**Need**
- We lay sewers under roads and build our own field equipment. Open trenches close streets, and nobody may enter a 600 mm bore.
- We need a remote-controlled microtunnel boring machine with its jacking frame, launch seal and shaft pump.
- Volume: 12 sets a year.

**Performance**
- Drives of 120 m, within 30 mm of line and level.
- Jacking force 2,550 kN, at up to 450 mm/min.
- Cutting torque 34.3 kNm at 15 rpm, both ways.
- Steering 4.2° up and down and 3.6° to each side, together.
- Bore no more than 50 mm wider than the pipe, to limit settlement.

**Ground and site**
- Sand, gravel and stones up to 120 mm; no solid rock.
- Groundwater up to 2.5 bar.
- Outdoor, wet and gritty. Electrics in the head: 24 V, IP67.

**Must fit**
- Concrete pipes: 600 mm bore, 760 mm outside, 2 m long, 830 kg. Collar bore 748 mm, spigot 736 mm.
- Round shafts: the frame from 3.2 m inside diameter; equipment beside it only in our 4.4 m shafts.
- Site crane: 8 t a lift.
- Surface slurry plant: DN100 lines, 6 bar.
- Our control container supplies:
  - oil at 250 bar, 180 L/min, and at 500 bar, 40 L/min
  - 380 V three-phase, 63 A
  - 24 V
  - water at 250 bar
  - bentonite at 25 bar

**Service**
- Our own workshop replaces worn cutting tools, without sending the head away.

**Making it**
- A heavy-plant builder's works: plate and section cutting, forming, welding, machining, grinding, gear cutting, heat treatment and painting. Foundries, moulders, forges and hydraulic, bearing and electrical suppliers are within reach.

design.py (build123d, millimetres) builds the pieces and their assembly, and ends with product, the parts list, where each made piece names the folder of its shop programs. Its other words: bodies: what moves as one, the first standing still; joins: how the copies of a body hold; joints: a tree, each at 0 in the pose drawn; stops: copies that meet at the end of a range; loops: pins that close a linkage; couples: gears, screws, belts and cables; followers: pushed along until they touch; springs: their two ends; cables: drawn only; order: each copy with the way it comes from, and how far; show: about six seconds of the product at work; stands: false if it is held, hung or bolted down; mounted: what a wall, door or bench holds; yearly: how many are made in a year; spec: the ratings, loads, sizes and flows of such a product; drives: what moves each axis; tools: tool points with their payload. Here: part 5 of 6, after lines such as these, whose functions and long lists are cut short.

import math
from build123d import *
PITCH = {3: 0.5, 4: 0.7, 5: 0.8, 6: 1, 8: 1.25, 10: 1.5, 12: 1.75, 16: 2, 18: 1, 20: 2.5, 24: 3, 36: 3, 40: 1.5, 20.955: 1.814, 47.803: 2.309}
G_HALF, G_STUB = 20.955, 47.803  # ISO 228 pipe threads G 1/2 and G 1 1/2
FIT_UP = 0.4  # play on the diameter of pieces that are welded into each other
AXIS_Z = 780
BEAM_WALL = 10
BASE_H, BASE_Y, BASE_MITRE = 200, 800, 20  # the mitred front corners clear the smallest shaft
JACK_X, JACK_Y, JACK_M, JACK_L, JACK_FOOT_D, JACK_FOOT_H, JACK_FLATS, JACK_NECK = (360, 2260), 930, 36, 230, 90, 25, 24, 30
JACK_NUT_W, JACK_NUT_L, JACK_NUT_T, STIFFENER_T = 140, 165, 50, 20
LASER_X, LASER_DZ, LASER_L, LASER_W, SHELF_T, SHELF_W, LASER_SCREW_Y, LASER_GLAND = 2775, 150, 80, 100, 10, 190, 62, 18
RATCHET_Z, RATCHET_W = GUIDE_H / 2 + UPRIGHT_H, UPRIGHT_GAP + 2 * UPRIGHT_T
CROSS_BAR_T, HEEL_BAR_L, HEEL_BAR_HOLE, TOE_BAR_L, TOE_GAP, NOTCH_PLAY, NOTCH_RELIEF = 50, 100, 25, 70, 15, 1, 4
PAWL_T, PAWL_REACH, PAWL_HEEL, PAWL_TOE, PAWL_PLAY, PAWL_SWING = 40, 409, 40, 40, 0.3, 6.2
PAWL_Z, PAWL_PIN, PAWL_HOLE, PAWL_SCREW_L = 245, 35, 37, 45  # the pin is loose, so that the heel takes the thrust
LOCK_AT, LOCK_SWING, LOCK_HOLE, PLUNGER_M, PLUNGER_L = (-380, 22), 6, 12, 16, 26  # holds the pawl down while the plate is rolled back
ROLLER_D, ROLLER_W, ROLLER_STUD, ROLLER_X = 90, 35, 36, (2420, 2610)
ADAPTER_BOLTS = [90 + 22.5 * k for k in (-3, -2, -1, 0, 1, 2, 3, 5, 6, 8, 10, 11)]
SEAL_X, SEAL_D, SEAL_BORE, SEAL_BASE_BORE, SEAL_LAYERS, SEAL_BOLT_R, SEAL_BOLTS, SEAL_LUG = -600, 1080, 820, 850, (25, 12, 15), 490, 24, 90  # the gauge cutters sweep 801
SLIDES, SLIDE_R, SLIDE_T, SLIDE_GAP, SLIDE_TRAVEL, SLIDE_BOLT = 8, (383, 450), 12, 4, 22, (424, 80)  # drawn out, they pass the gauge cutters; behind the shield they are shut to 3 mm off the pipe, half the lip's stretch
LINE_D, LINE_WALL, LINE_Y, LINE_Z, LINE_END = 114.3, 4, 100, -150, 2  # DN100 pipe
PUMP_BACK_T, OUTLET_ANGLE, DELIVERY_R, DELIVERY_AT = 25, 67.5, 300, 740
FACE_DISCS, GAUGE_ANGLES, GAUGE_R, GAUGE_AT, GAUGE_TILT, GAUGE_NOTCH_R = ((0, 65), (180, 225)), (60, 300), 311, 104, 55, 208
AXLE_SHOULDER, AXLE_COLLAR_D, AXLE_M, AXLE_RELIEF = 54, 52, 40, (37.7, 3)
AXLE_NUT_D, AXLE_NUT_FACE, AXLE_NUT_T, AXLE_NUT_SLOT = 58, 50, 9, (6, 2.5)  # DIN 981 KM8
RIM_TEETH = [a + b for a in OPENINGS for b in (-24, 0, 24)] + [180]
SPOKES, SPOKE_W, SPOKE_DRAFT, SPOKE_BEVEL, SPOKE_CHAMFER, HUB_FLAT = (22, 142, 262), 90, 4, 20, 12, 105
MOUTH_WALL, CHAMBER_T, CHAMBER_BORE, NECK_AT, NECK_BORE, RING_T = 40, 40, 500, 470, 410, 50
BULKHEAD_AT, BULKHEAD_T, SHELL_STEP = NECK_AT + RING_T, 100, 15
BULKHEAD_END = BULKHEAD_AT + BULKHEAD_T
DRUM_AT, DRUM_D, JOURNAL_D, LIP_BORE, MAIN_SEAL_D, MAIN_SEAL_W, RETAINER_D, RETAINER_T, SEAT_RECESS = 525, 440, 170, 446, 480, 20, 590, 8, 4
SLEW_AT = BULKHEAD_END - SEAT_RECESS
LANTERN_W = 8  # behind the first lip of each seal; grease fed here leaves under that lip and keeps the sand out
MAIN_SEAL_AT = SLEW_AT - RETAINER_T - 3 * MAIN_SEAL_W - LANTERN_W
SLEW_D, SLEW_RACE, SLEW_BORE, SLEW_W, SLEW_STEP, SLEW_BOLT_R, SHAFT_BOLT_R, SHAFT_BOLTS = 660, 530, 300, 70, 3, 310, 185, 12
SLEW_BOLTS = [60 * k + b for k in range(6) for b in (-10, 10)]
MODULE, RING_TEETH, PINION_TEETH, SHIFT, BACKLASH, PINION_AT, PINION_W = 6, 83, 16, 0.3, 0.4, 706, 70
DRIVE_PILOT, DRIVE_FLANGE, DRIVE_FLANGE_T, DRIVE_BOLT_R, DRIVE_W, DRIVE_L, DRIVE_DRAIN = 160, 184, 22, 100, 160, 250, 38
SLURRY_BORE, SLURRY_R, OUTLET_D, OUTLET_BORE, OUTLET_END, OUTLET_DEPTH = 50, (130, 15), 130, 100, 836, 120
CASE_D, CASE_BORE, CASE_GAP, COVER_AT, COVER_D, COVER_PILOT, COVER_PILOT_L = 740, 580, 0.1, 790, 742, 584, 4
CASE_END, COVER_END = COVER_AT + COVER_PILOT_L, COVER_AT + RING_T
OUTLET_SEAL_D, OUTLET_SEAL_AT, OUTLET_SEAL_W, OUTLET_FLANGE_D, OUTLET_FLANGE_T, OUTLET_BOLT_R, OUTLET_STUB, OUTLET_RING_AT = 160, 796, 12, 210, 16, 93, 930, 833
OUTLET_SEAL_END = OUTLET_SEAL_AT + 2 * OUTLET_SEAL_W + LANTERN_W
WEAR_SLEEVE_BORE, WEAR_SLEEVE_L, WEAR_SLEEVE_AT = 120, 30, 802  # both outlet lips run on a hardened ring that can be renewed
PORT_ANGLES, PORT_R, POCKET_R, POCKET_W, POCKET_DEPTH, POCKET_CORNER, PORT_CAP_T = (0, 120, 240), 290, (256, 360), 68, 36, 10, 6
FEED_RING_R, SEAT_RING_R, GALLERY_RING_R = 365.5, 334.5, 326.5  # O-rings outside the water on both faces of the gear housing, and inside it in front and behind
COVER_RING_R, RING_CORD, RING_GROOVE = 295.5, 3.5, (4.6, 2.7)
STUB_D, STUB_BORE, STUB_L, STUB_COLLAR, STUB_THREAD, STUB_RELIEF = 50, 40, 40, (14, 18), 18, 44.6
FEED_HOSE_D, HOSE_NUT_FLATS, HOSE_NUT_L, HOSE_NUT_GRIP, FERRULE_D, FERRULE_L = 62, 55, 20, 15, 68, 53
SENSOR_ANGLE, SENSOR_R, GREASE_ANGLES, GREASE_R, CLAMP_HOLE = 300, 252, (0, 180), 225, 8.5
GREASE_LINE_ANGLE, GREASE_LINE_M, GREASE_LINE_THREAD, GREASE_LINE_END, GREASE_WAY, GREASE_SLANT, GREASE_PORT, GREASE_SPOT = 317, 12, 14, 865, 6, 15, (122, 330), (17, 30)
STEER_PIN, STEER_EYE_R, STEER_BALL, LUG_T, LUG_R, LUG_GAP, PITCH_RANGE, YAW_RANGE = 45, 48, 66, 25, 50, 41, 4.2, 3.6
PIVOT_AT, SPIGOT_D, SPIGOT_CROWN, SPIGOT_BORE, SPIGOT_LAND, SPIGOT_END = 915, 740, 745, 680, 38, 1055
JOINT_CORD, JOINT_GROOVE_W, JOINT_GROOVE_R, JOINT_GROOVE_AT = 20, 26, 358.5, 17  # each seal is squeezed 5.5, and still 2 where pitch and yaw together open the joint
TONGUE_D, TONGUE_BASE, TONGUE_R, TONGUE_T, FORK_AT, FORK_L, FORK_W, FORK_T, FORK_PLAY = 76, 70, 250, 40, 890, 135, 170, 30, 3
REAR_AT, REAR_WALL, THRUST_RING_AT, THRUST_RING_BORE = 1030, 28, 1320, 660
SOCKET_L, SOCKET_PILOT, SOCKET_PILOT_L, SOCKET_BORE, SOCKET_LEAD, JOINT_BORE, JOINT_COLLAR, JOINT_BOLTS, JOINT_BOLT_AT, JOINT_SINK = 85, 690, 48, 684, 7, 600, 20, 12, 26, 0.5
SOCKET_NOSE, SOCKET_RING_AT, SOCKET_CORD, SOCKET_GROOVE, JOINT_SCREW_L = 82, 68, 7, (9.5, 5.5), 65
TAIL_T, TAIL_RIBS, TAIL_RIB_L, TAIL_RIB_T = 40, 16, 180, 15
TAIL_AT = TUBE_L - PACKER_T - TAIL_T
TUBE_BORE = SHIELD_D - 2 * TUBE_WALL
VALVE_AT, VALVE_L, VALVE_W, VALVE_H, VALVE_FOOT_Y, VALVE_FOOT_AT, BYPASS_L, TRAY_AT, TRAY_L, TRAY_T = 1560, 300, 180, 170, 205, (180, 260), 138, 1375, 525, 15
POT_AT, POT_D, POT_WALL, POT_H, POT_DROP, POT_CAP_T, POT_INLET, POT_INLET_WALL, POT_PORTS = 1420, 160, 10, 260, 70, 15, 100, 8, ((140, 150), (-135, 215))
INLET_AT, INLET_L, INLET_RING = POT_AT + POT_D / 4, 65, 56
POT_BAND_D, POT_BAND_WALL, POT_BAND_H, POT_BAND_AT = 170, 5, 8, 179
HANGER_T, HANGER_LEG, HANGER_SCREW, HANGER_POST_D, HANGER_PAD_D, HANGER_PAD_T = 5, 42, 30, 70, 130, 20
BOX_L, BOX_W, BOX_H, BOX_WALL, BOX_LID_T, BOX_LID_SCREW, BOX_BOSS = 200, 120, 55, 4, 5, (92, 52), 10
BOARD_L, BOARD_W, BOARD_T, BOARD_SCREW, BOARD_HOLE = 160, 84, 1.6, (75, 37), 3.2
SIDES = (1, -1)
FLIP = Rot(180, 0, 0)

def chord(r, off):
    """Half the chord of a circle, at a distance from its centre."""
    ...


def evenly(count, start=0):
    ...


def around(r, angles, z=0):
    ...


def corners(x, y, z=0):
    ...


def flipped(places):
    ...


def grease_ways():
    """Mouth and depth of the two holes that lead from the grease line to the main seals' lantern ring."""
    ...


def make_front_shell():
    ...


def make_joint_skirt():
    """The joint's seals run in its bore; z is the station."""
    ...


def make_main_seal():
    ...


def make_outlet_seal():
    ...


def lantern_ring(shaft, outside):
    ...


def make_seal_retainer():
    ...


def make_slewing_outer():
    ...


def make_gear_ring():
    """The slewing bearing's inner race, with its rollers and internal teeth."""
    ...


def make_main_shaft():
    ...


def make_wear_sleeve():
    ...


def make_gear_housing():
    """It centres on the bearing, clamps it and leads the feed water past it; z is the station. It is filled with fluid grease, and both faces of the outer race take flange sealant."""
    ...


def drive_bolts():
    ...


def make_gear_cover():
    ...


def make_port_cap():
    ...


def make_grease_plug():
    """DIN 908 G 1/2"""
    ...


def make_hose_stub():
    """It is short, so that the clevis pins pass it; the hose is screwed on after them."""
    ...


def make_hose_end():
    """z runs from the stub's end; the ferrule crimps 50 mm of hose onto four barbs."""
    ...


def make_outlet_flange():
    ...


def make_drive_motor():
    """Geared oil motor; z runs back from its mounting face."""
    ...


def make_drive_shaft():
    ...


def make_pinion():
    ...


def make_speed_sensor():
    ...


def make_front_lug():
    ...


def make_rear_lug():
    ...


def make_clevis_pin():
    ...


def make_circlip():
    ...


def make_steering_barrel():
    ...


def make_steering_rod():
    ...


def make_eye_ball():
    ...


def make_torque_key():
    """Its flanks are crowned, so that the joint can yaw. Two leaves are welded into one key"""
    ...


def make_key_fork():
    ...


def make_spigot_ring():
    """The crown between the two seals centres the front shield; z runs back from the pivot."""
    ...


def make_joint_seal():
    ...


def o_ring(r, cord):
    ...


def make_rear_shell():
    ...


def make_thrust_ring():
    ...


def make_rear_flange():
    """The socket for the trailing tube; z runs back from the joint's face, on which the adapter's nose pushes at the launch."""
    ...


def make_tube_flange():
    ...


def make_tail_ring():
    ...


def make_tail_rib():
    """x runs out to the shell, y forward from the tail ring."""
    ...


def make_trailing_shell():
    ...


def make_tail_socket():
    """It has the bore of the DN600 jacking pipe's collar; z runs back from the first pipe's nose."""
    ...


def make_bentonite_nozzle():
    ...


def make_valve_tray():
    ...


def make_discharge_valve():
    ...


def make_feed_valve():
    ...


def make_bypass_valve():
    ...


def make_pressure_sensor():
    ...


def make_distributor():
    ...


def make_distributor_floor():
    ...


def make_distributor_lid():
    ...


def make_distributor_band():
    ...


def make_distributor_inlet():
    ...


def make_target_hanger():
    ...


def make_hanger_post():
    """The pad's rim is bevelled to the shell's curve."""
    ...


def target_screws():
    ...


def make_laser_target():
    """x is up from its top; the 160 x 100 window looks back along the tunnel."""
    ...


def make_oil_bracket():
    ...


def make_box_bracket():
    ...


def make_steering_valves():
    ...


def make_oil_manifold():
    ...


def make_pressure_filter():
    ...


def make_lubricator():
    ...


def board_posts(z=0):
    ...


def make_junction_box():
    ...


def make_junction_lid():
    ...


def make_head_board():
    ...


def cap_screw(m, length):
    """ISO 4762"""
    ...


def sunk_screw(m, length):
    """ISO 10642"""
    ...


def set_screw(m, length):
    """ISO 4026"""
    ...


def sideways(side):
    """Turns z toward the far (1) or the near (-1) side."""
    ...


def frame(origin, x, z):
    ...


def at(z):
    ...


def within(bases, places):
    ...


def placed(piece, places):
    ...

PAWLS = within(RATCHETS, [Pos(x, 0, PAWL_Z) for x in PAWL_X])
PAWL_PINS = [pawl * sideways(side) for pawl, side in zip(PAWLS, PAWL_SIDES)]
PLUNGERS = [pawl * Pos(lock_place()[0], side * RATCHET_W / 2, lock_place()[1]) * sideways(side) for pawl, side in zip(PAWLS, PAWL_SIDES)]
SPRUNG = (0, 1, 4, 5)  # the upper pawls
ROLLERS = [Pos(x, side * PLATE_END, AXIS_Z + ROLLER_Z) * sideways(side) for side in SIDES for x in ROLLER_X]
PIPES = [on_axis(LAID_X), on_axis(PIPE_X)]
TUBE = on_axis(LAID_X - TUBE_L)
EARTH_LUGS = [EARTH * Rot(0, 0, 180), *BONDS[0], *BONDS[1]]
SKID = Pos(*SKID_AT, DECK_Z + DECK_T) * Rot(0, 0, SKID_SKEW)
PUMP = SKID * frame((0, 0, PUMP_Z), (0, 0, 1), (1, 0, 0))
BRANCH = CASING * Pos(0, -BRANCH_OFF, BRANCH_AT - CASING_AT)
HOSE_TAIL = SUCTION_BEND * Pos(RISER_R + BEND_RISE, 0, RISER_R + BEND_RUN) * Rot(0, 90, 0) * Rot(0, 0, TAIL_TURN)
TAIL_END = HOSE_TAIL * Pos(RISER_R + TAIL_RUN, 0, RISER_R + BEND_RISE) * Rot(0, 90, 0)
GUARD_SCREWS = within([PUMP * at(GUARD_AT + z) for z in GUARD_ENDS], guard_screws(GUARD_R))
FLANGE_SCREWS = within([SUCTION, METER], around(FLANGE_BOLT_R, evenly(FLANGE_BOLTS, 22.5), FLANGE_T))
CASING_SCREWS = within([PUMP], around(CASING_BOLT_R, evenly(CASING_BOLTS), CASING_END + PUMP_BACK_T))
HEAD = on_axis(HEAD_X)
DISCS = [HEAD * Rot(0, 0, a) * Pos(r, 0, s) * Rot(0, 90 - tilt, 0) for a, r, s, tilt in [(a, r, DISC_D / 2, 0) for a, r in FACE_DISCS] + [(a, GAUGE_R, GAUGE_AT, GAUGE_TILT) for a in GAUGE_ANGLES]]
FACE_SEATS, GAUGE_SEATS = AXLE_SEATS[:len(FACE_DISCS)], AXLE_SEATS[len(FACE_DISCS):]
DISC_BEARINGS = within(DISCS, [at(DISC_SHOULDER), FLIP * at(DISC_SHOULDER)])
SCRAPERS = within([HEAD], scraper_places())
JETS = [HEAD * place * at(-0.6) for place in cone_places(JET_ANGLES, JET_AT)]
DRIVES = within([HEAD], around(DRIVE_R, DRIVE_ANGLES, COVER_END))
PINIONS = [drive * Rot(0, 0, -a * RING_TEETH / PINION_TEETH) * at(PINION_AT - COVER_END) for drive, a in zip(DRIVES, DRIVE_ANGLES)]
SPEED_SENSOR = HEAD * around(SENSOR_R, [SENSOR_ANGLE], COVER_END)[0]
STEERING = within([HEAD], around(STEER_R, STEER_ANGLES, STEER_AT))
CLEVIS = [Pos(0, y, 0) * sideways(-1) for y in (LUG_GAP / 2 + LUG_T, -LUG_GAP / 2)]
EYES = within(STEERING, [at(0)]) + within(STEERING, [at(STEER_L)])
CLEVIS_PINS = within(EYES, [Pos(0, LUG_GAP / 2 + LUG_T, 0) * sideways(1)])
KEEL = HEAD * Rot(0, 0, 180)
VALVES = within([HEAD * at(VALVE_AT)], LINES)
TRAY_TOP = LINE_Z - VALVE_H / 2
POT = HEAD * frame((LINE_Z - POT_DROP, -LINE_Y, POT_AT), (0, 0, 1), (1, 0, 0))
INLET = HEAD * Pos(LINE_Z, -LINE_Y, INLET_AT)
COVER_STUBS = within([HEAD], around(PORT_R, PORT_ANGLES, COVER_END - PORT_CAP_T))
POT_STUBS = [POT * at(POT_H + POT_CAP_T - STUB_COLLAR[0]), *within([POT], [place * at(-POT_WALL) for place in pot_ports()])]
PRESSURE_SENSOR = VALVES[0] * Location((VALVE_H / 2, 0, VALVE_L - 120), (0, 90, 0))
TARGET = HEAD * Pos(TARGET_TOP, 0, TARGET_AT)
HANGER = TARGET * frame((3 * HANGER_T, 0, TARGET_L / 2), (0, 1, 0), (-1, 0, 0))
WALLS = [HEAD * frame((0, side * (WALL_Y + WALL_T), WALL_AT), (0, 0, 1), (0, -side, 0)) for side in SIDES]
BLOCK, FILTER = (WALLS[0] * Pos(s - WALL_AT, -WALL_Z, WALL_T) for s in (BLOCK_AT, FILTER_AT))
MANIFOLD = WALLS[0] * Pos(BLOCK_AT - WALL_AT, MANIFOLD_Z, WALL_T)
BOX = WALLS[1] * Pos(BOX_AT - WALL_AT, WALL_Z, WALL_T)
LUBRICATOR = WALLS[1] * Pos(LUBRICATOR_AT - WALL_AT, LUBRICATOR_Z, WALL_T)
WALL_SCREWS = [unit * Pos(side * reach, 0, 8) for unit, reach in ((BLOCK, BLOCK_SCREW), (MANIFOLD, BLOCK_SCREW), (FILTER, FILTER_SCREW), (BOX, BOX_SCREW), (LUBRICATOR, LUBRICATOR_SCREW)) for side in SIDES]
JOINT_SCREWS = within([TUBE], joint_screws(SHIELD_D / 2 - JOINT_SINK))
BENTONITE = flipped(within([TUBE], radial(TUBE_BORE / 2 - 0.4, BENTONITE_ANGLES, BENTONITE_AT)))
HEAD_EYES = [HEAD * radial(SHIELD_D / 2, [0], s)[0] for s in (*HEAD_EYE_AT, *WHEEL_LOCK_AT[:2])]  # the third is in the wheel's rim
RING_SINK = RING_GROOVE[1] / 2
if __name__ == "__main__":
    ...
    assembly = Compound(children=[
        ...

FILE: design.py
        HEAD * at(BULKHEAD_END - SHELL_STEP) * make_front_shell(),  # Front shell-1
        HEAD * make_joint_skirt(),  # Joint skirt-1
        *placed(make_main_seal(), [HEAD * at(MAIN_SEAL_AT + z) for z in (0, MAIN_SEAL_W + LANTERN_W, 2 * MAIN_SEAL_W + LANTERN_W)]),  # Main seal
        HEAD * at(MAIN_SEAL_AT + MAIN_SEAL_W) * lantern_ring(DRUM_D, MAIN_SEAL_D),  # Main lantern-1
        HEAD * at(SLEW_AT - RETAINER_T) * make_seal_retainer(),  # Seal retainer-1
        HEAD * at(SLEW_AT) * make_slewing_outer(),  # Slewing outer-1
        HEAD * at(SLEW_AT) * make_gear_ring(),  # Gear ring-1
        HEAD * make_main_shaft(),  # Main shaft-1
        HEAD * at(WEAR_SLEEVE_AT) * make_wear_sleeve(),  # Wear sleeve-1
        *placed(cap_screw(20, 80), within([HEAD], around(SHAFT_BOLT_R, evenly(SHAFT_BOLTS, 15), SLEW_AT + SLEW_W - 21))),  # Shaft screw
        HEAD * make_gear_housing(),  # Gear housing-1
        *placed(o_ring(FEED_RING_R, RING_CORD), [HEAD * at(BULKHEAD_END + RING_SINK), HEAD * at(CASE_END - RING_SINK)]),  # Feed ring
        HEAD * at(BULKHEAD_END + RING_SINK) * o_ring(SEAT_RING_R, RING_CORD),  # Seat ring-1
        HEAD * at(CASE_END - RING_SINK) * o_ring(GALLERY_RING_R, RING_CORD),  # Gallery ring-1
        HEAD * at(COVER_AT) * make_gear_cover(),  # Gear cover-1
        HEAD * at(CASE_END + RING_SINK) * o_ring(COVER_RING_R, RING_CORD),  # Cover ring-1
        *placed(make_port_cap(), within([HEAD], around(0, PORT_ANGLES, COVER_END - PORT_CAP_T))),  # Port cap
        *placed(make_grease_plug(), within([HEAD], around(GREASE_R, GREASE_ANGLES, COVER_END))),  # Grease plug
        *placed(make_hose_stub(), COVER_STUBS + POT_STUBS),  # Hose stub
        *placed(make_hose_end(), within(COVER_STUBS + POT_STUBS, [at(STUB_L)])),  # Hose end
        *placed(cap_screw(20, 260), within([HEAD], around(SLEW_BOLT_R, SLEW_BOLTS, COVER_END))),  # Housing screw
        *placed(make_outlet_seal(), flipped([HEAD * at(OUTLET_SEAL_AT + OUTLET_SEAL_W), HEAD * at(OUTLET_SEAL_END)])),  # Outlet seal
        HEAD * at(OUTLET_SEAL_AT + OUTLET_SEAL_W) * lantern_ring(OUTLET_D, OUTLET_SEAL_D),  # Outlet lantern-1
        HEAD * at(OUTLET_RING_AT) * o_ring(OUTLET_SEAL_D / 2 - RING_SINK, RING_CORD),  # Outlet ring-1
        HEAD * at(COVER_END) * make_outlet_flange(),  # Outlet flange-1
        *placed(cap_screw(10, 35), within([HEAD], around(OUTLET_BOLT_R, evenly(6), COVER_END + OUTLET_FLANGE_T))),  # Outlet screw
        *placed(make_drive_motor(), DRIVES),  # Drive motor
        *placed(make_drive_shaft(), within(PINIONS, [at(COVER_END - PINION_AT)])),  # Drive shaft
        *placed(make_pinion(), PINIONS),  # Pinion
        *placed(cap_screw(16, 50), within([HEAD * at(COVER_END + DRIVE_FLANGE_T)], drive_bolts())),  # Motor screw
        SPEED_SENSOR * make_speed_sensor(),  # Speed sensor-1

        *placed(make_front_lug(), within(EYES[:3], CLEVIS)),  # Front lug
        *placed(make_rear_lug(), within(EYES[3:], CLEVIS)),  # Rear lug
        *placed(make_steering_barrel(), STEERING),  # Steering barrel
        *placed(make_steering_rod(), STEERING),  # Steering rod
        *placed(make_eye_ball(), within(EYES, [sideways(1)])),  # Eye ball
        *placed(make_clevis_pin(), CLEVIS_PINS),  # Clevis pin
        *placed(make_circlip(), within(CLEVIS_PINS, [at(-LUG_GAP - 2 * LUG_T - 2.1)])),  # Circlip
        *placed(make_torque_key(), [KEEL * frame((TONGUE_R + k * TONGUE_T, 0, COVER_END), (0, 1, 0), (1, 0, 0)) for k in range(2)]),  # Torque key
        KEEL * frame((chord(SPIGOT_BORE / 2 - 0.05, FORK_W / 2) - FORK_T, 0, FORK_AT), (0, 1, 0), (1, 0, 0)) * make_key_fork(),  # Key fork-1
        HEAD * at(PIVOT_AT) * make_spigot_ring(),  # Spigot ring-1
        *placed(make_joint_seal(), [HEAD * at(PIVOT_AT + side * JOINT_GROOVE_AT) for side in SIDES]),  # Joint seal

        HEAD * at(REAR_AT) * make_rear_shell(),  # Rear shell-1
        *placed(set_screw(24, 25), within(HEAD_EYES, [at(-0.5)])),  # Eye plug
        HEAD * at(THRUST_RING_AT) * make_thrust_ring(),  # Thrust ring-1
        TUBE * make_rear_flange(),  # Rear flange-1
        HEAD * frame((TRAY_TOP - TRAY_T, 0, TRAY_AT), (0, 0, 1), (1, 0, 0)) * make_valve_tray(),  # Valve tray-1
        VALVES[0] * make_discharge_valve(),  # Discharge valve-1
        VALVES[1] * make_feed_valve(),  # Feed valve-1
        HEAD * Pos(LINE_Z, 0, VALVE_AT + VALVE_L) * make_bypass_valve(),  # Bypass valve-1
        *placed(cap_screw(12, 30), [HEAD * Location((TRAY_TOP + 15, side * VALVE_FOOT_Y, VALVE_AT + z), (0, 90, 0)) for side in SIDES for z in VALVE_FOOT_AT]),  # Valve screw
        PRESSURE_SENSOR * make_pressure_sensor(),  # Pressure sensor-1
        POT * make_distributor(),  # Distributor-1
        POT * at(-POT_CAP_T) * make_distributor_floor(),  # Distributor floor-1
        POT * at(POT_H) * make_distributor_lid(),  # Distributor lid-1
        POT * at(POT_BAND_AT) * make_distributor_band(),  # Distributor band-1
        INLET * make_distributor_inlet(),  # Distributor inlet-1
        INLET * at(INLET_RING) * o_ring(OUTLET_BORE / 2 - RING_SINK, RING_CORD),  # Inlet ring-1
        TARGET * make_laser_target(),  # Laser target-1
        HANGER * make_target_hanger(),  # Target hanger-1
        HANGER * FLIP * make_hanger_post(),  # Hanger post-1
        *placed(cap_screw(8, 20), within([TARGET], [place * at(HANGER_T + FIT_UP / 2) for place in target_screws()])),  # Target screw
        WALLS[0] * make_oil_bracket(),  # Oil bracket-1
        WALLS[1] * make_box_bracket(),  # Box bracket-1
        BLOCK * make_steering_valves(),  # Steering valves-1
        MANIFOLD * make_oil_manifold(),  # Oil manifold-1
        FILTER * make_pressure_filter(),  # Pressure filter-1
        LUBRICATOR * make_lubricator(),  # Lubricator-1
        BOX * make_junction_box(),  # Junction box-1
        BOX * at(BOX_H) * make_junction_lid(),  # Junction lid-1
        BOX * at(BOX_WALL + BOX_BOSS) * make_head_board(),  # Head board-1
        *placed(cap_screw(8, 16), WALL_SCREWS),  # Wall screw
        *placed(cap_screw(3, 8), within([BOX], board_posts(BOX_WALL + BOX_BOSS + BOARD_T))),  # Board screw
        *placed(cap_screw(4, 16), within([BOX], corners(*BOX_LID_SCREW, BOX_H + BOX_LID_T))),  # Lid screw
        TUBE * at(JOINT_COLLAR) * make_trailing_shell(),  # Trailing shell-1
        TUBE * make_tube_flange(),  # Tube flange-1
        TUBE * at(-SOCKET_RING_AT) * o_ring((SOCKET_BORE - SOCKET_GROOVE[1]) / 2, SOCKET_CORD),  # Flange ring-1
        TUBE * at(TAIL_AT) * make_tail_ring(),  # Tail ring-1
        PIPES[0] * make_tail_socket(),  # Tail socket-1
        *placed(make_tail_rib(), [TUBE * place * sideways(1) for place in around(chord(TUBE_BORE / 2, TAIL_RIB_T / 2), evenly(TAIL_RIBS, 180 / TAIL_RIBS), TAIL_AT)]),  # Tail rib
        *placed(sunk_screw(16, JOINT_SCREW_L), JOINT_SCREWS),  # Joint screw
        *placed(make_bentonite_nozzle(), BENTONITE),  # Bentonite nozzle
    ])


# ---------------------------------------------------------------- product

UP, DOWN, BACK, AHEAD, FAR, NEAR = [0, 0, 1], [0, 0, -1], [1, 0, 0], [-1, 0, 0], [0, 1, 0], [0, -1, 0]


def point(place, x=0, y=0, z=0):
    return [round(v, 3) for v in (place * Pos(x, y, z)).position]


def way(place, x=0, y=0, z=1):
    return [round(v, 6) for v in (place * Pos(x, y, z)).position - place.position]


def n(name, count=1, first=1):
    """The names of copies."""
    return [f"{name}-{k}" for k in range(first, first + count)]


def nth(name, k, count=1):
    """The k-th set of so many copies, counted from 0."""
    return n(name, count, count * k + 1)


def put(copies, direction=None, travel=0):
    return {"put": copies, **({"from": direction, "travel": travel} if direction else {})}


def steer_in(copies, *path):
    return {"put": copies, "path": list(path)}


def each(copies, places, travel, x=0, y=0, z=1):
    """One step a copy, each along an axis of its own place."""
    return [put([copy], way(place, x, y, z), travel) for copy, place in zip(copies, places)]


def sidelong(copies, places, travel):
    """Screws that come in sideways, from outside their bolt circle."""
    return [steer_in([copy], way(place, z=travel), way(place, x=150, z=0)) for copy, place in zip(copies, places)]


def through_bore(copy, place, lane, *moves):
    """Out of its place by the moves, across to a lane (y, z about the axis) and back along the tunnel."""
    _, y, z = (sum(values) for values in zip(point(place), *moves))
    return steer_in([copy], *moves, [0, lane[0] - y, AXIS_Z + lane[1] - z], [2500, 0, 0])


def group(name, *steps):
    return {"group": name, "steps": list(steps)}


def members(*steps):
    return [copy for step in steps for copy in (members(*step["steps"]) if "steps" in step else step["put"]) if copy[0] != "@"]


def joined(kind, pieces, bases):
    """Each base takes an equal share of the pieces, or each piece of the bases."""
    count = max(len(pieces), len(bases))
    return [[pieces[k * len(pieces) // count], bases[k * len(bases) // count], kind] for k in range(count)]


def welds(pieces, *bases):
    return [join for base in bases for join in joined("weld", pieces, base)]


def made(material, finish, *names):
    return {name: {"folder": name.lower().replace(" ", "_"), "material": material, "finish": finish} for name in names}


def bought(what, finish, material="steel", **grams):
    return {name.replace("_", " "): {"bought": what, "finish": finish, "material": material, "grams": mass} for name, mass in grams.items()}


def thread(m, start, end, male=False):
    return {"male": male, "d": m, "pitch": PITCH[m], "from": start, "to": end}


def tapped(places, m, depth):
    return [thread(m, point(place), point(place, z=-depth)) for place in places]


S355, S235, CHROMOLY, C45, WEAR, STAINLESS = "structural steel S355", "mild steel S235", "alloy steel 42CrMo4", "steel C45", "wear steel 450 HB", "stainless steel 316"
OCHRE, YELLOW, RED, GREEN, BLUE, WHITE = (f"{colour} paint" for colour in ("#d39a2c", "#e0b31e", "#c8242f", "#2f7d4f", "#23508f", "#e9e4d6"))
BLACK, GREY, RUBBER, EARTH_LEAD = "#1d1d20 paint", "#4a4b50 paint", "black rubber", "#9fb52a rubber"

PIECES = {
    **made(S355, OCHRE, "Outer base beam", "Inner base beam", "Outer side beam", "Inner side beam", "Guide rail", "Post", "Post cap", "Front beam", "Cross beam", "Pipe rail", "Rail strip", "Eye block", "Back plate", "Back rib",
           "Ram anchor", "Jack nut", "Stiffener", "Laser foot", "Laser column", "Laser stem", "Laser shelf", "Laser hood", "Guide shell", "Guide side", "Pin cheek", "Guide rib", "Heel bar", "Toe bar", "Spring stud", "Adapter flange", "Adapter nose"),
    **made(WEAR, OCHRE, "Upright", "Pawl"),
    **made(WEAR, RED, "Face lattice", "Rim lattice", "Gauge lattice", "Scraper", "Rim tooth", "Face cheek", "Gauge cheek", "Rim cheek"),
    **made(WEAR, YELLOW, "Throat ring"),
    **made(S355, RED, "Thrust plate", "Sill bar", "Lifting lug", "Roller bracket", "Gusset", "Skid lug", "Bearing housing", "Bearing cap", "Pump back", "Pump foot", "Pump sole", "Pump branch", "Outlet pipe",
           "Face plate", "Wheel rim", "Wheel hub", "Wheel cap", "Wheel lock", "Disc cradle", "Gauge cradle"),
    **made(S355, YELLOW, "Mouth shell", "Chamber ring", "Neck ring", "Bulkhead", "Front shell", "Joint skirt", "Gear housing", "Gear cover", "Grease line", "Jet line", "Jet tee", "Jet cup", "Port cap", "Hose stub", "Front lug", "Rear lug",
           "Torque key", "Key fork", "Spigot ring", "Rear shell", "Thrust ring", "Rear flange", "Valve tray", "Target hanger", "Hanger post", "Oil bracket", "Box bracket", "Trailing shell", "Tube flange", "Tail ring", "Tail rib", "Tail socket", "Tube cradle"),
    **made(S355, BLUE, "Distributor", "Distributor floor", "Distributor lid", "Distributor band", "Distributor inlet"),
    **made(S355, BLACK, "Seal housing"),
    **made(S355, GREEN, "Outlet flange"),
    **made(S355, "blackened steel", "Seal retainer", "Cone spacer"),
    **made(STAINLESS, "stainless steel", "End washer"),
    **made(S235, "#8d8f90 paint", "Front floor", "Rear floor", "Slurry line", "Pipe cradle", "Riser"),
    **made(S235, RED, "Seal base", "Seal clamp", "Seal slide"),
    **made(S235, GREY, "Bearer", "Platform leg", "Platform foot", "Pump deck", "Motor deck", "Kerb cleat"),
    **made(S235, "#54433f paint", "Hose deck", "Stanchion"),
    **made(S235, "#b4aeb4 paint", "Kerb plate"),

    **made(S235, OCHRE, "Skid", "Skid rib", "Stool", "Pipe stay", "Coupling guard", "Guard end", "Guard wall"),
    **made(S235, WHITE, "Delivery flange", "Suction flange", "Suction bend"),
    **made(S235, "#c9a727 paint", "Hose tail"),
    **made(C45, "blackened steel", "Levelling screw"),
    **made(CHROMOLY, "blackened steel", "Rod pin", "Anchor pin", "Clevis pin", "Pawl pin", "Disc axle", "Disc cutter", "Pump shaft"),
    **made(CHROMOLY, GREEN, "Main shaft"),
    **made("case-hardening steel 16MnCr5", "steel", "Pinion"),
    **made("cast steel", RED, "Pump casing", "Impeller"),
    **made(CHROMOLY, RED, "Spoke", "Crusher sleeve"),
    **made(CHROMOLY, YELLOW, "Crusher cone"),  # the ribs of cone and sleeve are induction-hardened, not hardfaced
    **made("plywood", "plywood", "Packer"),
    **made("spring steel", "steel", "Pawl spring"),
    **made("rubber NR", RUBBER, "Seal rubber", "Pump gasket"),
    **made("FR4", "green", "Head board"),
    **bought("hydraulic cylinder 180/140 x 840, 500 bar, with counterbalance valve and stroke sensor", OCHRE, Ram_barrel=184000),
    **bought("hydraulic cylinder 180/140 x 840, 500 bar, with counterbalance valve and stroke sensor", "chrome", Ram_rod=215000),
    **bought("hydraulic cylinder 95/60 x 50, 500 bar, with spherical eyes GE45, check valves, relief valve and stroke sensor 4-20 mA", YELLOW, Steering_barrel=13000),
    **bought("hydraulic cylinder 95/60 x 50, 500 bar, with spherical eyes GE45, check valves, relief valve and stroke sensor 4-20 mA", "chrome", Steering_rod=7000, Eye_ball=450),
    **bought("geared hydraulic motor, 750 cm3 a turn, 250 bar, 2400 Nm, splined shaft 8 x 46 x 54, with case drain", RED, Drive_motor=41000, Drive_shaft=5700),
    **bought("crossed-roller slewing bearing 300 x 660, 25 mm rollers, static 2900 kN, with internal gear, module 6, 83 teeth", "steel", Slewing_outer=59000, Gear_ring=123000),
    **bought("three-phase motor IEC 200L B3, 380 V, 30 kW, 1500 rpm", "#6fae88 paint", "cast iron", Pump_motor=226000),
    **bought("three-phase motor IEC 200L B3, 380 V, 30 kW, 1500 rpm", "steel", Pump_rotor=14000),
    **bought("stud-type track roller 90 x 35, M24", "steel", Roller_stud=670, Roller=1390),
    **bought("ball bearing 6311-2RS, 55 x 120 x 29", "steel", Pump_bearing_inner=700, Pump_bearing_outer=690),
    **bought("taper roller bearing 30208, 40 x 80 x 19.75", "steel", Taper_cup=150, Taper_cone=280),
    **bought("mechanical face seal 55 mm, silicon carbide", "steel", STAINLESS, Seal_seat=600, Seal_face=500),
    **bought("metal face seal 40 x 80, two lapped rings on rubber torics, in retainers", "steel", Disc_seal=190, Disc_seal_ring=140),
    **bought("claw coupling 160 mm, bores 50 and 55 with keyways, 940 Nm", "steel", "cast iron", Claw_coupling=13500),
    **bought("magnetic flow meter DN100 PN16 with spool, 24 V", WHITE, Flow_meter=42000),
    **bought("pipe clamp DN100, sleeve coupling with gasket", "steel", Line_coupling=3200, Hose_coupling=3200),
    **bought("pressure lip seal 440 x 480 x 20, NBR with fabric back, 10 bar", RUBBER, "rubber NBR", Main_seal=560),
    **bought("lantern ring 443 x 480 x 8", "stainless steel", STAINLESS, Main_lantern=1500),
    **bought("pressure lip seal 130 x 160 x 12, NBR with fabric back, 10 bar", RUBBER, "rubber NBR", Outlet_seal=85),
    **bought("lantern ring 133 x 160 x 8", "stainless steel", STAINLESS, Outlet_lantern=330),
    **bought("seal running ring 120 x 130 x 30, hardened to 60 HRC and plunge-ground", "steel", "bearing steel 100Cr6", Wear_sleeve=455),
    **bought("self-contained lubricator, 400 cm3 of grease, two outlets, 70 bar", GREY, "aluminium", Lubricator=1500),
    **bought("O-ring 587.5 x 3.5 NBR", RUBBER, "rubber NBR", Cover_ring=22),
    **bought("O-ring 727.5 x 3.5 NBR", RUBBER, "rubber NBR", Feed_ring=27),
    **bought("O-ring 665.5 x 3.5 NBR", RUBBER, "rubber NBR", Seat_ring=25),
    **bought("O-ring 649.5 x 3.5 NBR", RUBBER, "rubber NBR", Gallery_ring=24),
    **bought("O-ring 153.8 x 3.5 NBR", RUBBER, "rubber NBR", Outlet_ring=6),
    **bought("O-ring 93.8 x 3.5 NBR", RUBBER, "rubber NBR", Inlet_ring=4),
    **bought("O-ring 671.5 x 7 NBR", RUBBER, "rubber NBR", Flange_ring=100),
    **bought("O-ring 716.6 x 20 NBR, 60 Shore", RUBBER, "rubber NBR", Joint_seal=870),
    **bought("tungsten carbide insert 50 x 25 x 10", "steel", "tungsten carbide", Carbide_tip=160),
    **bought("ball valve set DN100 PN16, feed, discharge and bypass, with hydraulic actuators and pilot valves 24 V 8 W", GREEN, Discharge_valve=38000),
    **bought("ball valve set DN100 PN16, feed, discharge and bypass, with hydraulic actuators and pilot valves 24 V 8 W", BLUE, Feed_valve=38000, Bypass_valve=19000),
    **bought("valve block with three 4/3 solenoid valves NG6, 24 V 30 W, 500 bar", GREY, Steering_valves=12500),
    **bought("hydraulic manifold, two galleries of four G1 ports, 250 bar, and a leak-oil gallery of five ports", GREY, Oil_manifold=9800),
    **bought("pressure filter 500 bar, 10 micron", GREY, Pressure_filter=4000),
    **bought("junction box 200 x 120 x 60 IP67 with glands", "#b9bcc0 paint", "aluminium", Junction_box=730, Junction_lid=320),
    **bought("electronic laser target 160 x 100 with two inclinometers, 24 V 10 W", "#d9d9d4 paint", "aluminium", Laser_target=9500),
    **bought("pipe laser 635 nm 1 mW, self-levelling with grade setting, 24 V", RED, "aluminium", Laser=1900),
    **bought("bulkhead cabinet with hose couplings 30S (250 bar) and 12S (630 bar), and 37-pole socket", WHITE, Connector_panel=24000),
    **bought("emergency stop station, two NC contacts 24 V", YELLOW, "aluminium", Stop_button=520),
    **bought("inductive speed sensor M18 x 1, 24 V, two channels", "steel", Speed_sensor=130),
    **bought("pressure transmitter G1/2, 10 bar, 4-20 mA", "steel", Pressure_sensor=250),
    **bought("water jet nozzle R1/2, 2 mm, 300 bar", "steel", STAINLESS, Jet_nozzle=100),
    **bought("screw plug DIN908 G1/2 with its sealing ring, hexagon socket 10", "zinc steel", Grease_plug=46),
    **bought("injection nozzle G1/2 with check valve", "steel", Bentonite_nozzle=220),
    **bought("index plunger M16 with rest position, long pin 10, travel 10", "blackened steel", Index_plunger=85),
    **bought("full-face gasket DN100 PN16, 2 mm EPDM", RUBBER, "rubber EPDM", Flange_gasket=60),
    **bought("bonded seal M12, 12.7 x 18 x 1.5, nitrile", "stainless steel", STAINLESS, Bonded_seal=1.2),
    **bought("cable lug DIN 46235, 16 mm2, M8", "tin", "copper", Earth_lug=12),
    **bought("swivel lifting eye bolt M24, EN 1677-1, 3.2 t in any direction", RED, Lifting_eye=860),
    **bought("slotted bearing nut DIN 981 KM8, M40 x 1.5, with thread lock", "blackened steel", Axle_nut=85),
    **bought("crimped hose end DN50, 16 bar: swivel nut G1 1/2 with gasket, barbed tail and ferrule", "zinc steel", Hose_end=640),
    **bought("thin hexagon nut DIN 439 M36 x 3", "zinc steel", Lock_nut=230),
    **bought("countersunk socket screw M16 x 65, grade 10.9, with thread lock", "zinc steel", Joint_screw=122),
    **bought("circlip DIN 471 45 x 1.75", "blackened steel", "spring steel", Circlip=8),
    **bought("parallel key DIN 6885 A 14 x 9 x 50", "steel", Key=46),
    **bought("concrete jacking pipe DN600 x 2000 with steel collar and wedge seal", "#9d9fa0 paint", "concrete", Jacking_pipe=810000),
    **bought("concrete jacking pipe DN600 x 2000 with steel collar and wedge seal", BLACK, Pipe_collar=22600),
    **bought("concrete jacking pipe DN600 x 2000 with steel collar and wedge seal", RUBBER, "rubber EPDM", Pipe_seal=500),
    # The thread lock also seals the eye plugs, whose holes reach water
    **{name: {"bought": standard, "finish": "zinc steel"} for name, standard in {
        "Laser screw": "ISO4762 M8x20", "Pin screw": "ISO4762 M10x25", "Adapter screw": "ISO4762 M20x70", "Seal bolt": "ISO4017 M16x50", "Deck screw": "ISO4762 M6x16", "Foot bolt": "ISO4017 M16x40 thread lock",
        "Cap screw": "ISO4762 M12x40", "Guard screw": "ISO4762 M6x16 thread lock", "Skid bolt": "ISO4017 M16x35 thread lock", "Skid nut": "ISO4032 M16", "Earth screw": "ISO4762 M8x12",
        "Slide bolt": "ISO4017 M12x25", "Casing bolt": "ISO4017 M12x45", "Flange bolt": "ISO4017 M16x40", "Wheel bolt": "ISO4017 M20x50 thread lock", "Lock bolt": "ISO4017 M24x60",
        "Axle screw": "ISO4762 M12x50 10.9 thread lock", "Housing screw": "ISO4762 M20x260 thread lock", "Outlet screw": "ISO4762 M10x35", "Motor screw": "ISO4762 M16x50 thread lock", "Valve screw": "ISO4762 M12x30",
        "Target screw": "ISO4762 M8x20", "Wall screw": "ISO4762 M8x16", "Board screw": "ISO4762 M3x8", "Lid screw": "ISO4762 M4x16",
        "Strip screw": "ISO10642 M8x25", "Stand screw": "ISO4017 M12x20", "Pawl screw": "ISO4026 M10x45 thread lock", "Eye plug": "ISO4026 M24x25 thread lock"}.items()},
    "Shaft screw": {"bought": "ISO4762 M20x80 12.9 thread lock", "finish": "blackened steel"},  # their grip on the dry flange carries the wheel's torque
    **{name: {"bought": standard, "finish": "stainless steel", "material": STAINLESS} for name, standard in {"Tie screw": "ISO4762 M12x200 A4", "End screw": "ISO4762 M12x30 A4 thread lock"}.items()},
}
PIECES["Circlip"]["flexible"] = True
for name, threads in {
    "Levelling screw": [thread(JACK_M, [0, 0, JACK_FOOT_H + 10], [0, 0, JACK_L - JACK_NECK], True)],
    "Jack nut": tapped([Pos(JACK_Y - BASE_Y - BEAM_WALL, 0, JACK_NUT_T)], JACK_M, JACK_NUT_T),
    "Lock nut": tapped([FLIP], JACK_M, 18),
    "Axle nut": tapped([FLIP], AXLE_M, AXLE_NUT_T),
    "Hose end": tapped([Pos()], G_STUB, HOSE_NUT_GRIP),
    "Joint screw": [thread(16, [0, 0, -10], [0, 0, -JOINT_SCREW_L], True)],
    "Laser": tapped([Pos(LASER_L / 2, side * LASER_SCREW_Y, 10) for side in SIDES], 8, 10),
    "Grease line": [thread(GREASE_LINE_M, [0, 0, 0], [0, 0, GREASE_LINE_THREAD + 3], True)],
    "Bulkhead": tapped([grease_ways()[0][0]], GREASE_LINE_M, GREASE_LINE_THREAD + 3),
    "Index plunger": [thread(PLUNGER_M, [0, 0, 0], [0, 0, -PLUNGER_L], True)],
    "Roller stud": [thread(24, [0, 0, 0], [0, 0, -ROLLER_STUD], True)],
    "Lifting eye": [thread(24, [0, 0, 0], [0, 0, -36], True)],
    "Speed sensor": [thread(18, [0, 0, 0], [0, 0, -RING_T], True)],
    "Pressure sensor": [thread(G_HALF, [0, 0, 0], [0, 0, -16], True)],
    "Jet nozzle": [thread(G_HALF, [0, 0, 0], [0, 0, -20], True)],
    "Grease plug": [thread(G_HALF, [0, 0, 0], [0, 0, -14], True)],
    "Bentonite nozzle": [thread(G_HALF, [0, 0, 0], [0, 0, -14.5], True)],
    "Discharge valve": tapped([VALVES[0].inverse() * PRESSURE_SENSOR], G_HALF, 30),
    "Drive shaft": tapped([at(PINION_AT - COVER_END + 1) * FLIP], 12, 28),
    "Laser target": tapped(target_screws(), 8, 18),
    "Junction box": tapped(board_posts(BOX_WALL + BOX_BOSS), 3, 9) + tapped(corners(*BOX_LID_SCREW, BOX_H), 4, 14),
}.items():
    PIECES[name]["threads"] = threads

# Order of assembly: each weldment is finished before seals and bearings go in
FRAME_STEPS = [
    put(n("Inner base beam", 2)), put(n("Front beam") + n("Cross beam", 3), AHEAD, 2300), put(n("Eye block", 2), AHEAD, 100),
    *[step for k, out in enumerate((FAR, NEAR)) for step in (put(nth("Outer base beam", k), out, 200), put(nth("Jack nut", k, 2), out, 200), put(nth("Stiffener", k, 4), out, 200))],
    put(n("Front floor") + n("Rear floor"), UP, 100), put(n("Pipe rail", 2), UP, 100), put(n("Back plate"), BACK, 200),
    put(n("Post", 6), UP, 100), put(n("Post cap", 6), UP, 100),
    *[step for k, inward in enumerate((NEAR, FAR)) for step in (put(nth("Outer side beam", k, 2), inward, 200), put(nth("Inner side beam", k, 2), inward, 200), put(nth("Guide rail", k, 2), inward, 200))],
    put(n("Back rib", 2), AHEAD, 300), put(n("Ram anchor", 4), AHEAD, 300), put(n("Lifting lug", 2, 3) + n("Stanchion", 2), UP, 100),
    put(n("Levelling screw", 4), DOWN, 250), put(n("Lock nut", 4), UP, 80), put(n("Rail strip", 2), UP, 50), put(n("Strip screw", 8), UP, 50),
    *[steer_in(copies, [0, 0, lift], [-300, 0, 0], [0, 0, 1300]) for copies, lift in ((n("Wheel lock"), 80), (n("Lock bolt", 3), 100))],  # clear of the upper back rib
]
PLATFORMS = [group(
    f"platform {k + 1}", put(nth("Bearer", k, 3)), *[put(n(plate), UP, 50) for plate in plates], put(nth("Platform leg", k, 6), DOWN, 50), put(nth("Platform foot", k, 6), DOWN, 50),
) for k, plates in enumerate((["Hose deck"], ["Pump deck", "Motor deck", "Kerb plate", "Kerb cleat"]))]
LASER_STAND = group(
    "laser stand", put(n("Laser shelf")), put(n("Laser stem"), DOWN, 50), put(n("Laser hood"), UP, 50), put(n("Laser"), BACK, 120), put(n("Laser screw", 2), DOWN, 40),
    group("column", put(n("Laser foot")), put(n("Laser column"), UP, 50)), put(["@column"], DOWN, 300), put(n("Stand screw", 2), BACK, 30),
)


def pawl_steps(k):
    """The pawl is hooked under its toe bar and swung down."""
    place, spring = PAWLS[k], nth("Pawl spring", SPRUNG.index(k)) if k in SPRUNG else []
    hook = {"at": point(place, -PAWL_REACH - TOE_GAP, 0, RATCHET_Z - CROSS_BAR_T - PAWL_Z), "axis": way(place, y=-1, z=0), "angle": 14}
    return [*([put(spring, UP, 150)] if spring else []), group(f"pawl {k + 1}", put(nth("Pawl", 2 * k)), put(nth("Pawl", 2 * k + 1), way(place, y=1, z=0), 50)),
            {**steer_in([f"@pawl {k + 1}"], [30, 0, 0], way(place, z=200)), "turn": hook},
            put(nth("Pawl pin", k), way(PAWL_PINS[k]), 200), put(nth("Pawl screw", k), way(place), 60), put(nth("Index plunger", k), way(PLUNGERS[k]), 60)]


GUIDES = [group(
    f"guide {k + 1}", put(nth("Guide shell", k)), put(nth("Pin cheek", 2 * k) + nth("Guide rib", k, 4), out, 300), group(f"side {k + 1}", put(nth("Guide side", k)), put(nth("Pin cheek", 2 * k + 1), inward, 100)),
    put([f"@side {k + 1}"], out, 100), put(nth("Spring stud", k, 2), UP, 50),
    *[step for j, up in ((2 * k, UP), (2 * k + 1, DOWN)) for step in (put(nth("Upright", j, 2), up, 100), put(nth("Heel bar", j, 2) + nth("Toe bar", j, 2), up, 100))],
    *[step for j in range(4 * k, 4 * k + 4) for step in pawl_steps(j)],
) for k, (out, inward) in enumerate(((FAR, NEAR), (NEAR, FAR)))]
PLATE_STEPS = [
    put(n("Thrust plate")), put(n("Sill bar"), BACK, 100), put(n("Lifting lug", 2), UP, 100), put(n("Roller bracket", 2), BACK, 200), put(n("Gusset", 2), BACK, 200),
    *[put(nth("Roller stud", k) + nth("Roller", k), way(ROLLERS[k]), 100) for k in range(4)],
]
ADAPTER = group("adapter", put(n("Adapter flange")), put(n("Adapter nose"), AHEAD, 100), put(nth("Pipe cradle", 4), BACK, 100))
ADAPTER_STEPS = [ADAPTER, steer_in(["@adapter"], [-200, 0, 0], [0, 0, 1000]), put(n("Adapter screw", len(ADAPTER_BOLTS)), AHEAD, 100), put(n("Riser", 2), BACK, 400), put(nth("Line coupling", 3, 2), AHEAD, 120), put(n("Hose coupling", 2), UP, 120)]
ALONG, AGAINST = way(PUMP), way(PUMP, z=-1)
PUMP_STEPS = [
    put(n("Skid")), put(n("Skid rib", 5) + n("Stool", 4), UP, 250), put(n("Skid lug", 4), UP, 300), put(n("Pipe stay") + n("Guard wall", 2), UP, 250),
    group("pump", put(n("Pump sole")), put(n("Pump foot", 2), UP, 100), put(n("Bearing housing"), UP, 100),
          group("volute back", put(n("Pump back")), put(n("Seal housing"), ALONG, 50)),
          group("casing", put(n("Pump casing")), put(n("Pump branch"), way(BRANCH, x=-1, z=0), 150), put(n("Outlet pipe"), ALONG, 100), put(n("Delivery flange"), ALONG, 100),
                put(nth("Flange gasket", 1), ALONG, 50), put(n("Flow meter"), ALONG, 100), *sidelong(nth("Flange bolt", 1, 8), FLANGE_SCREWS[8:], 55), put(["Hose coupling-3"], ALONG, 120)),
          put(n("Pump shaft"), ALONG, 800), put(["Pump bearing inner-1", "Pump bearing outer-1"], AGAINST, 350), put(["Pump bearing inner-2", "Pump bearing outer-2"], ALONG, 270),
          put(n("Bearing cap"), ALONG, 230), put(n("Cap screw", 4), ALONG, 60), put(["@volute back"], AGAINST, 350), put(n("Seal seat") + n("Seal face"), AGAINST, 200),
          put(n("Bonded seal", 4), AGAINST, 30), put(n("Tie screw", 4), AGAINST, 220), put(n("Key", 2), UP, 30), put(n("Impeller"), AGAINST, 100), put(n("End washer"), AGAINST, 30), put(n("End screw"), AGAINST, 50),
          put(n("Pump gasket"), AGAINST, 150), steer_in(["@casing"], way(PUMP, z=-130), way(PUMP * Rot(0, 0, OUTLET_ANGLE), x=600, z=0)), *sidelong(n("Casing bolt", 8), CASING_SCREWS, 55), put(n("Claw coupling"), ALONG, 100),
          group("suction", put(n("Suction bend")), put(n("Suction flange"), ALONG, 50), put(n("Hose tail"), way(HOSE_TAIL), 50), put(["Hose coupling-4"], way(TAIL_END), 120)),
          put(n("Flange gasket"), AGAINST, 30), put(["@suction"], AGAINST, 50), *sidelong(n("Flange bolt", 8), FLANGE_SCREWS, 55)),
    put(["@pump"], UP, 400), *[steer_in(n("Foot bolt", 2, first), [0, 0, 52], way(SKID, y=side * 400, z=0)) for first, side in ((1, 1), (5, -1))],
    steer_in(n("Pump motor") + n("Pump rotor"), way(PUMP, z=120), [0, 0, 300]),
    *[steer_in(n("Foot bolt", 2, first), [0, 0, 42], way(SKID, y=side * 80, z=0), [0, 0, 500]) for first, side in ((3, 1), (7, -1))],
    group("guard", put(n("Coupling guard")), put(n("Guard end", 2), DOWN, 400)), put(["@guard"], UP, 400), *each(n("Guard screw", 4), GUARD_SCREWS, 30),
]
WHEEL_STEPS = [
    put(n("Wheel hub")), put(n("Wheel cap"), AHEAD, 50), put(n("Crusher sleeve"), BACK, 50), *each(n("Spoke", len(SPOKES)), [HEAD * Rot(0, 0, a) for a in SPOKES], 50, x=1, z=0),
    put(n("Wheel rim"), AHEAD, 150), put(n("Rim lattice"), BACK, 150),
    group("face", put(n("Face plate")), put(n("Disc cradle", 2) + n("Gauge cradle", 2), BACK, 150), put(n("Face lattice"), AHEAD, 50), put(n("Face cheek", 8), AHEAD, 80),
          *[step for k, seat in enumerate(GAUGE_SEATS) for step in (put(nth("Gauge cheek", k, 2), way(seat), 50), put(nth("Gauge lattice", k), AHEAD, 50))],
          *[step for k in range(len(SCRAPERS)) for step in (group(f"scraper {k + 1}", put(nth("Scraper", k)), put(nth("Carbide tip", k), AHEAD, 30)), put([f"@scraper {k + 1}"], AHEAD, 30))]),
    put(["@face"], AHEAD, 100), put(n("Rim tooth", len(RIM_TEETH)), AHEAD, 80), *[put(nth("Rim cheek", k, 2), way(seat), 80) for k, seat in enumerate(GAUGE_SEATS)],
    put(["Eye plug-3"], UP, 60),
]


def bearing_steps(k):
    return put(nth("Taper cup", k) + nth("Taper cone", k), way(DISC_BEARINGS[k]), 100), put(nth("Disc seal", k) + nth("Disc seal ring", k), way(DISC_BEARINGS[k]), 80)


CUTTERS = [group(
    f"cutter {k + 1}", put(nth("Disc cutter", k)), *bearing_steps(2 * k), put(nth("Disc axle", k), way(place), 200), put(nth("Cone spacer", k), way(place, z=-1), 120),
    *bearing_steps(2 * k + 1), put(nth("Axle nut", k), way(place, z=-1), 60),
) for k, place in enumerate(DISCS)]
ROTOR = group("main bearing", put(n("Main shaft")), put(n("Wear sleeve"), BACK, 60), put(n("Slewing outer") + n("Gear ring"), BACK, 250), put(n("Shaft screw", SHAFT_BOLTS), BACK, 250))
MOTORS = [group(
    f"drive {k + 1}", put(nth("Drive motor", k) + nth("Drive shaft", k)), put(nth("Pinion", k), AHEAD, 100), put(nth("End washer", k + 1), AHEAD, 30), put(nth("End screw", k + 1), AHEAD, 50),
) for k in range(len(DRIVES))]
# The jets' tubes are welded and pressure-tested on the cone's back before it goes in
CONE = group("cone", put(n("Crusher cone")), put(n("Jet tee") + n("Jet cup", 2), BACK, 200), put(n("Jet line"), BACK, 150), *each(n("Jet nozzle", 2), JETS, 60))
FRONT_STEPS = [
    put(n("Neck ring")), put(n("Chamber ring"), AHEAD, 50), put(n("Bulkhead"), BACK, 50), put(n("Front shell"), BACK, 150), put(n("Joint skirt"), BACK, 50), put(n("Mouth shell"), AHEAD, 100),
    CONE, put(["@cone"], AHEAD, 650), put(n("Throat ring"), BACK, 550), put(n("Grease line"), BACK, 400),
    *[put([copy], BACK, 500) for copy in n("Main seal") + n("Main lantern") + n("Main seal", 2, 2) + n("Seal retainer")], ROTOR, put(["@main bearing"], BACK, 800),
    group("housing", put(n("Gear housing")), put(n("Feed ring") + n("Seat ring"), AHEAD, 30), put(["Feed ring-2"] + n("Gallery ring"), BACK, 30)), put(["@housing"], BACK, 400),
    group("cover", put(n("Gear cover")), put(n("Port cap", 3), BACK, 30), put(n("Hose stub", 3) + n("Front lug", 6), BACK, 100), *[put([leaf], BACK, 150) for leaf in n("Torque key", 2)],
          put(n("Cover ring"), AHEAD, 30), *[put([copy], BACK, 200) for copy in ("Outlet seal-1", "Outlet lantern-1", "Outlet seal-2")]),
    put(["@cover"], BACK, 250), put(n("Housing screw", len(SLEW_BOLTS)), BACK, 450), group("outlet", put(n("Outlet flange")), put(n("Outlet ring"), AHEAD, 30)), put(["@outlet"], BACK, 200),
    put(n("Outlet screw", 6), BACK, 200), put(n("Speed sensor") + n("Grease plug", 2) + ["Hose coupling-5"], BACK, 250),
    put(["Eye plug-4"], UP, 60),
]
STEERING_STEPS = [
    *[put(nth("Steering barrel", k) + nth("Steering rod", k) + nth("Eye ball", k) + nth("Eye ball", k + 3), BACK, 150) for k in range(3)],
    *[steer_in(nth(name, k), way(CLEVIS_PINS[k], z=out), [500, 0, 0]) for k in range(3) for name, out in (("Clevis pin", 120), ("Circlip", -30))], put(n("Hose end", 3), BACK, 200),
    *[step for k, motor in enumerate(MOTORS) for step in (motor, put([f"@drive {k + 1}"], BACK, 700))], put(n("Motor screw", 12), BACK, 500),
]
REAR_STEPS = [
    put(n("Rear shell")), group("lugs", put(n("Thrust ring")), put(n("Rear lug", 6), AHEAD, 50)), put(["@lugs"], AHEAD, 400),
    group("spigot", put(n("Spigot ring")), put(n("Key fork"), AHEAD, 200)), put(["@spigot"], AHEAD, 100),
    group("tray", put(n("Valve tray")), put(n("Distributor floor"), UP, 50), put(n("Distributor"), UP, 50), put(n("Distributor band"), UP, 100), put(n("Distributor lid"), UP, 50), put(n("Distributor inlet"), BACK, 80), *each(n("Hose stub", 3, 4), POT_STUBS, 60)),
    put(["@tray"], BACK, 700), put(n("Oil bracket") + n("Box bracket"), BACK, 600), group("hanger", put(n("Target hanger")), put(n("Hanger post"), UP, 50)), put(["@hanger"], BACK, 500), put(n("Rear flange"), BACK, 60),
    put(n("Joint seal", 2), AHEAD, 70), put(n("Inlet ring"), BACK, 600),
]
FITTING_STEPS = [
    *[through_bore(f"{name}-{k + 1}", CLEVIS_PINS[k] * at(-deep), (-110, 90), way(CLEVIS_PINS[k], z=out), way(CLEVIS_PINS[k], x=-170, z=0)) for k in range(3, 6) for name, deep, out in (("Clevis pin", 45, 105), ("Circlip", 92, -30))],
    *[steer_in([copy], way(stub, z=20), *moves, [900, 0, 0]) for copy, stub, moves in zip(n("Hose end", 3, 4), POT_STUBS, ([], [[0, 0, 40], [0, 42, 0]], [[0, -60, 0]]))],
    *[step for k, unit in enumerate(("Steering valves", "Oil manifold", "Pressure filter")) for step in (steer_in(n(unit), [0, 60, 0], [700, 0, 0]), steer_in(nth("Wall screw", k, 2), [0, 130, 0], [700, 0, 0]))],
    group("box", put(n("Junction box")), put(n("Head board"), NEAR, 60), put(n("Board screw", 6), NEAR, 60), put(n("Junction lid"), NEAR, 30), put(n("Lid screw", 4), NEAR, 30)),
    steer_in(["@box"], [0, -60, 0], [500, 0, 0]), steer_in(nth("Wall screw", 3, 2), [0, -130, 0], [700, 0, 0]),
    steer_in(n("Lubricator"), [0, -40, 0], [500, 0, 0]), steer_in(nth("Wall screw", 4, 2), [0, -130, 0], [700, 0, 0]),
    group("valves", put(n("Discharge valve") + n("Feed valve") + n("Bypass valve")), put(["Hose coupling-6"], AHEAD, 80)),
    steer_in(["@valves"], [30, 0, 0], [0, 0, 40], [500, 0, 0]), put(n("Valve screw", 4), UP, 40), put(n("Pressure sensor"), UP, 30),
    steer_in(n("Laser target"), [0, 0, -45], [500, 0, 0]), *[steer_in(nth("Target screw", k), [-30, 0, 0], [0, out, 0], [700, 0, 0]) for k, out in enumerate((-70, 70))], put(n("Target screw", 5, 3), BACK, 30),
    put(n("Line coupling", 2), BACK, 120), put(n("Eye plug", 2), UP, 60),
]
TUBE_STEPS = [
    put(n("Trailing shell")), group("lines", put(n("Tube cradle", 2)), put(n("Slurry line", 2), BACK, 2000)), put(["@lines"], BACK, 2200), put(n("Tube flange"), AHEAD, 60),
    group("tail", put(n("Tail ring")), put(n("Tail rib", TAIL_RIBS), AHEAD, 50)), put(["@tail"], BACK, 350), put(n("Tail socket"), BACK, 50), put(["Packer-3"], BACK, 150),
    *[steer_in([copy], way(place, z=130), [500, 0, 0]) for copy, place in zip(n("Bentonite nozzle", 3), BENTONITE)], put(n("Flange ring"), AHEAD, 30),
]
PIPE_SETS = [group(
    f"pipe {k + 1}", put(nth("Jacking pipe", k) + nth("Pipe collar", k) + nth("Pipe seal", k)), put(nth("Packer", k), BACK, 150),
    group(f"lines {k + 1}", put(nth("Pipe cradle", k, 2)), put(nth("Slurry line", k + 1, 2), BACK, 2000), put(nth("Line coupling", k + 1, 2), AHEAD, 120)), put([f"@lines {k + 1}"], BACK, 2200),
) for k in range(2)]
ORDER = [
    *FRAME_STEPS, LASER_STAND, steer_in(["@laser stand"], [0, 0, 10], [-250, 0, 0], [0, 0, 1300]),
    *[put(nth("Ram barrel", k) + nth("Ram rod", k), AHEAD, 2900) for k in range(2)],
    *[steer_in(copies, [0, 0, lift], [0, -side * 260, 0], [0, 0, 600]) for k, side in enumerate(SIDES) for copies, lift in ((nth("Anchor pin", k), 195), (nth("Pin screw", k + 2, 2), 40))],
    group("carriage", *PLATE_STEPS, *ADAPTER_STEPS, *[step for k, out in enumerate((FAR, NEAR)) for step in (GUIDES[k], put([f"@guide {k + 1}"], out, 300))]), put(["@carriage"], AHEAD, 2900),
    *[step for k, out in enumerate((FAR, NEAR)) for step in (put(nth("Rod pin", k), out, 300), put(nth("Pin screw", k, 2), out, 50))],
    put(n("Lifting eye", 2), UP, 60), *[step for k, platform in enumerate(PLATFORMS) for step in (platform, put([f"@platform {k + 1}"], UP, 2000))],
    put(n("Connector panel") + n("Stop button"), UP, 100), put(n("Deck screw", 4), UP, 300), put(n("Earth lug", len(EARTH_LUGS)), UP, 30), put(n("Earth screw", len(EARTH_LUGS)), UP, 30),
    group("pump set", *PUMP_STEPS), put(["@pump set"], UP, 300), put(n("Skid bolt", 4), UP, 700), put(n("Skid nut", 4), DOWN, 40),
    put(n("Seal base"), UP, 1200), put(n("Seal rubber"), BACK, 100), put(n("Seal clamp"), BACK, 100), put(n("Seal bolt", SEAL_BOLTS), BACK, 100),
    put(n("Seal slide", SLIDES), BACK, 100), put(n("Slide bolt", 2 * SLIDES), BACK, 100),
    group("head", *FRONT_STEPS, *STEERING_STEPS, group("rear shield", *REAR_STEPS), put(["@rear shield"], BACK, 500), *FITTING_STEPS,
          group("wheel", *WHEEL_STEPS), put(["@wheel"], AHEAD, 350), steer_in(n("Wheel bolt"), [-51, 0, 0], [0, 0, FACE_DISCS[0][1]], [-250, 0, 0]),
          *[step for k, cutter in enumerate(CUTTERS) for step in (cutter, put([f"@cutter {k + 1}"], way(DISCS[k], x=1, z=0), 200), put(nth("Axle screw", k, 2), way(DISCS[k], x=1, z=0), 100))]),
    put(["@head"], UP, 1000), group("trailing tube", *TUBE_STEPS), steer_in(["@trailing tube"], [150, 0, 0], [0, 0, 1000]),
    *each(n("Joint screw", JOINT_BOLTS), JOINT_SCREWS, 60),
    PIPE_SETS[0], steer_in(["@pipe 1"], [1800, 0, 0], [0, 0, 1000]), PIPE_SETS[1], steer_in(["@pipe 2"], [-170, 0, 0], [0, 0, 1000]),
]

# MAG welds; the frame and the shells are painted after welding
JOINS = [
    *welds(n("Outer base beam", 2), n("Inner base beam", 2), n("Back plate"), n("Post", 6), n("Jack nut", 4), n("Stiffener", 8)), *welds(n("Inner base beam", 2), n("Back plate")),
    *[join for beam in n("Inner base beam", 2) for join in welds(n("Front beam") + n("Cross beam", 3), [beam])], *welds(n("Stiffener", 8), n("Jack nut", 4)),
    *welds(n("Front floor"), n("Front beam") + n("Cross beam")), *welds(n("Rear floor"), n("Cross beam", 3)), *welds(n("Pipe rail", 2), n("Front floor"), n("Rear floor")), *welds(n("Post cap", 6), n("Post", 6)),
    *[join for k in range(4) for join in welds(nth("Outer side beam", k), nth("Post", k // 2, 3))], *welds(n("Inner side beam", 4), n("Outer side beam", 4), n("Guide rail", 4)),
    *welds(n("Outer side beam", 4) + n("Inner side beam", 4) + n("Guide rail", 4) + n("Back rib", 2) + n("Ram anchor", 4), n("Back plate")),
    *welds(n("Eye block", 2), n("Front beam")), *welds(n("Lifting lug", 2, 3), n("Outer side beam", 4)[1::2], n("Inner side beam", 4)[1::2]), *welds(n("Stanchion", 2), n("Post cap", 6)[2::3]),
    *welds(n("Laser column"), n("Laser foot")), *welds(n("Laser shelf"), n("Laser stem"), n("Laser hood")),
    *welds(n("Platform leg", 12), n("Bearer", 6), n("Platform foot", 12)), *welds(n("Bearer", 3), n("Hose deck")), *welds(n("Bearer", 2, 4), n("Pump deck")), *welds(n("Bearer", 2, 5), n("Motor deck")),
    *welds(n("Kerb plate"), n("Bearer", 3, 4), n("Kerb cleat")),
    *welds(n("Guide shell", 2), n("Guide side", 2), n("Upright", 8), n("Guide rib", 8), n("Spring stud", 4), ["Pin cheek-1", "Pin cheek-3"]), *welds(n("Guide side", 2), n("Guide rib", 8), ["Pin cheek-2", "Pin cheek-4"]),
    *[join for k in range(8) for join in welds(nth("Upright", k), nth("Heel bar", k // 2, 2), nth("Toe bar", k // 2, 2))], *welds(n("Pawl", 16)[::2], n("Pawl", 16)[1::2]),
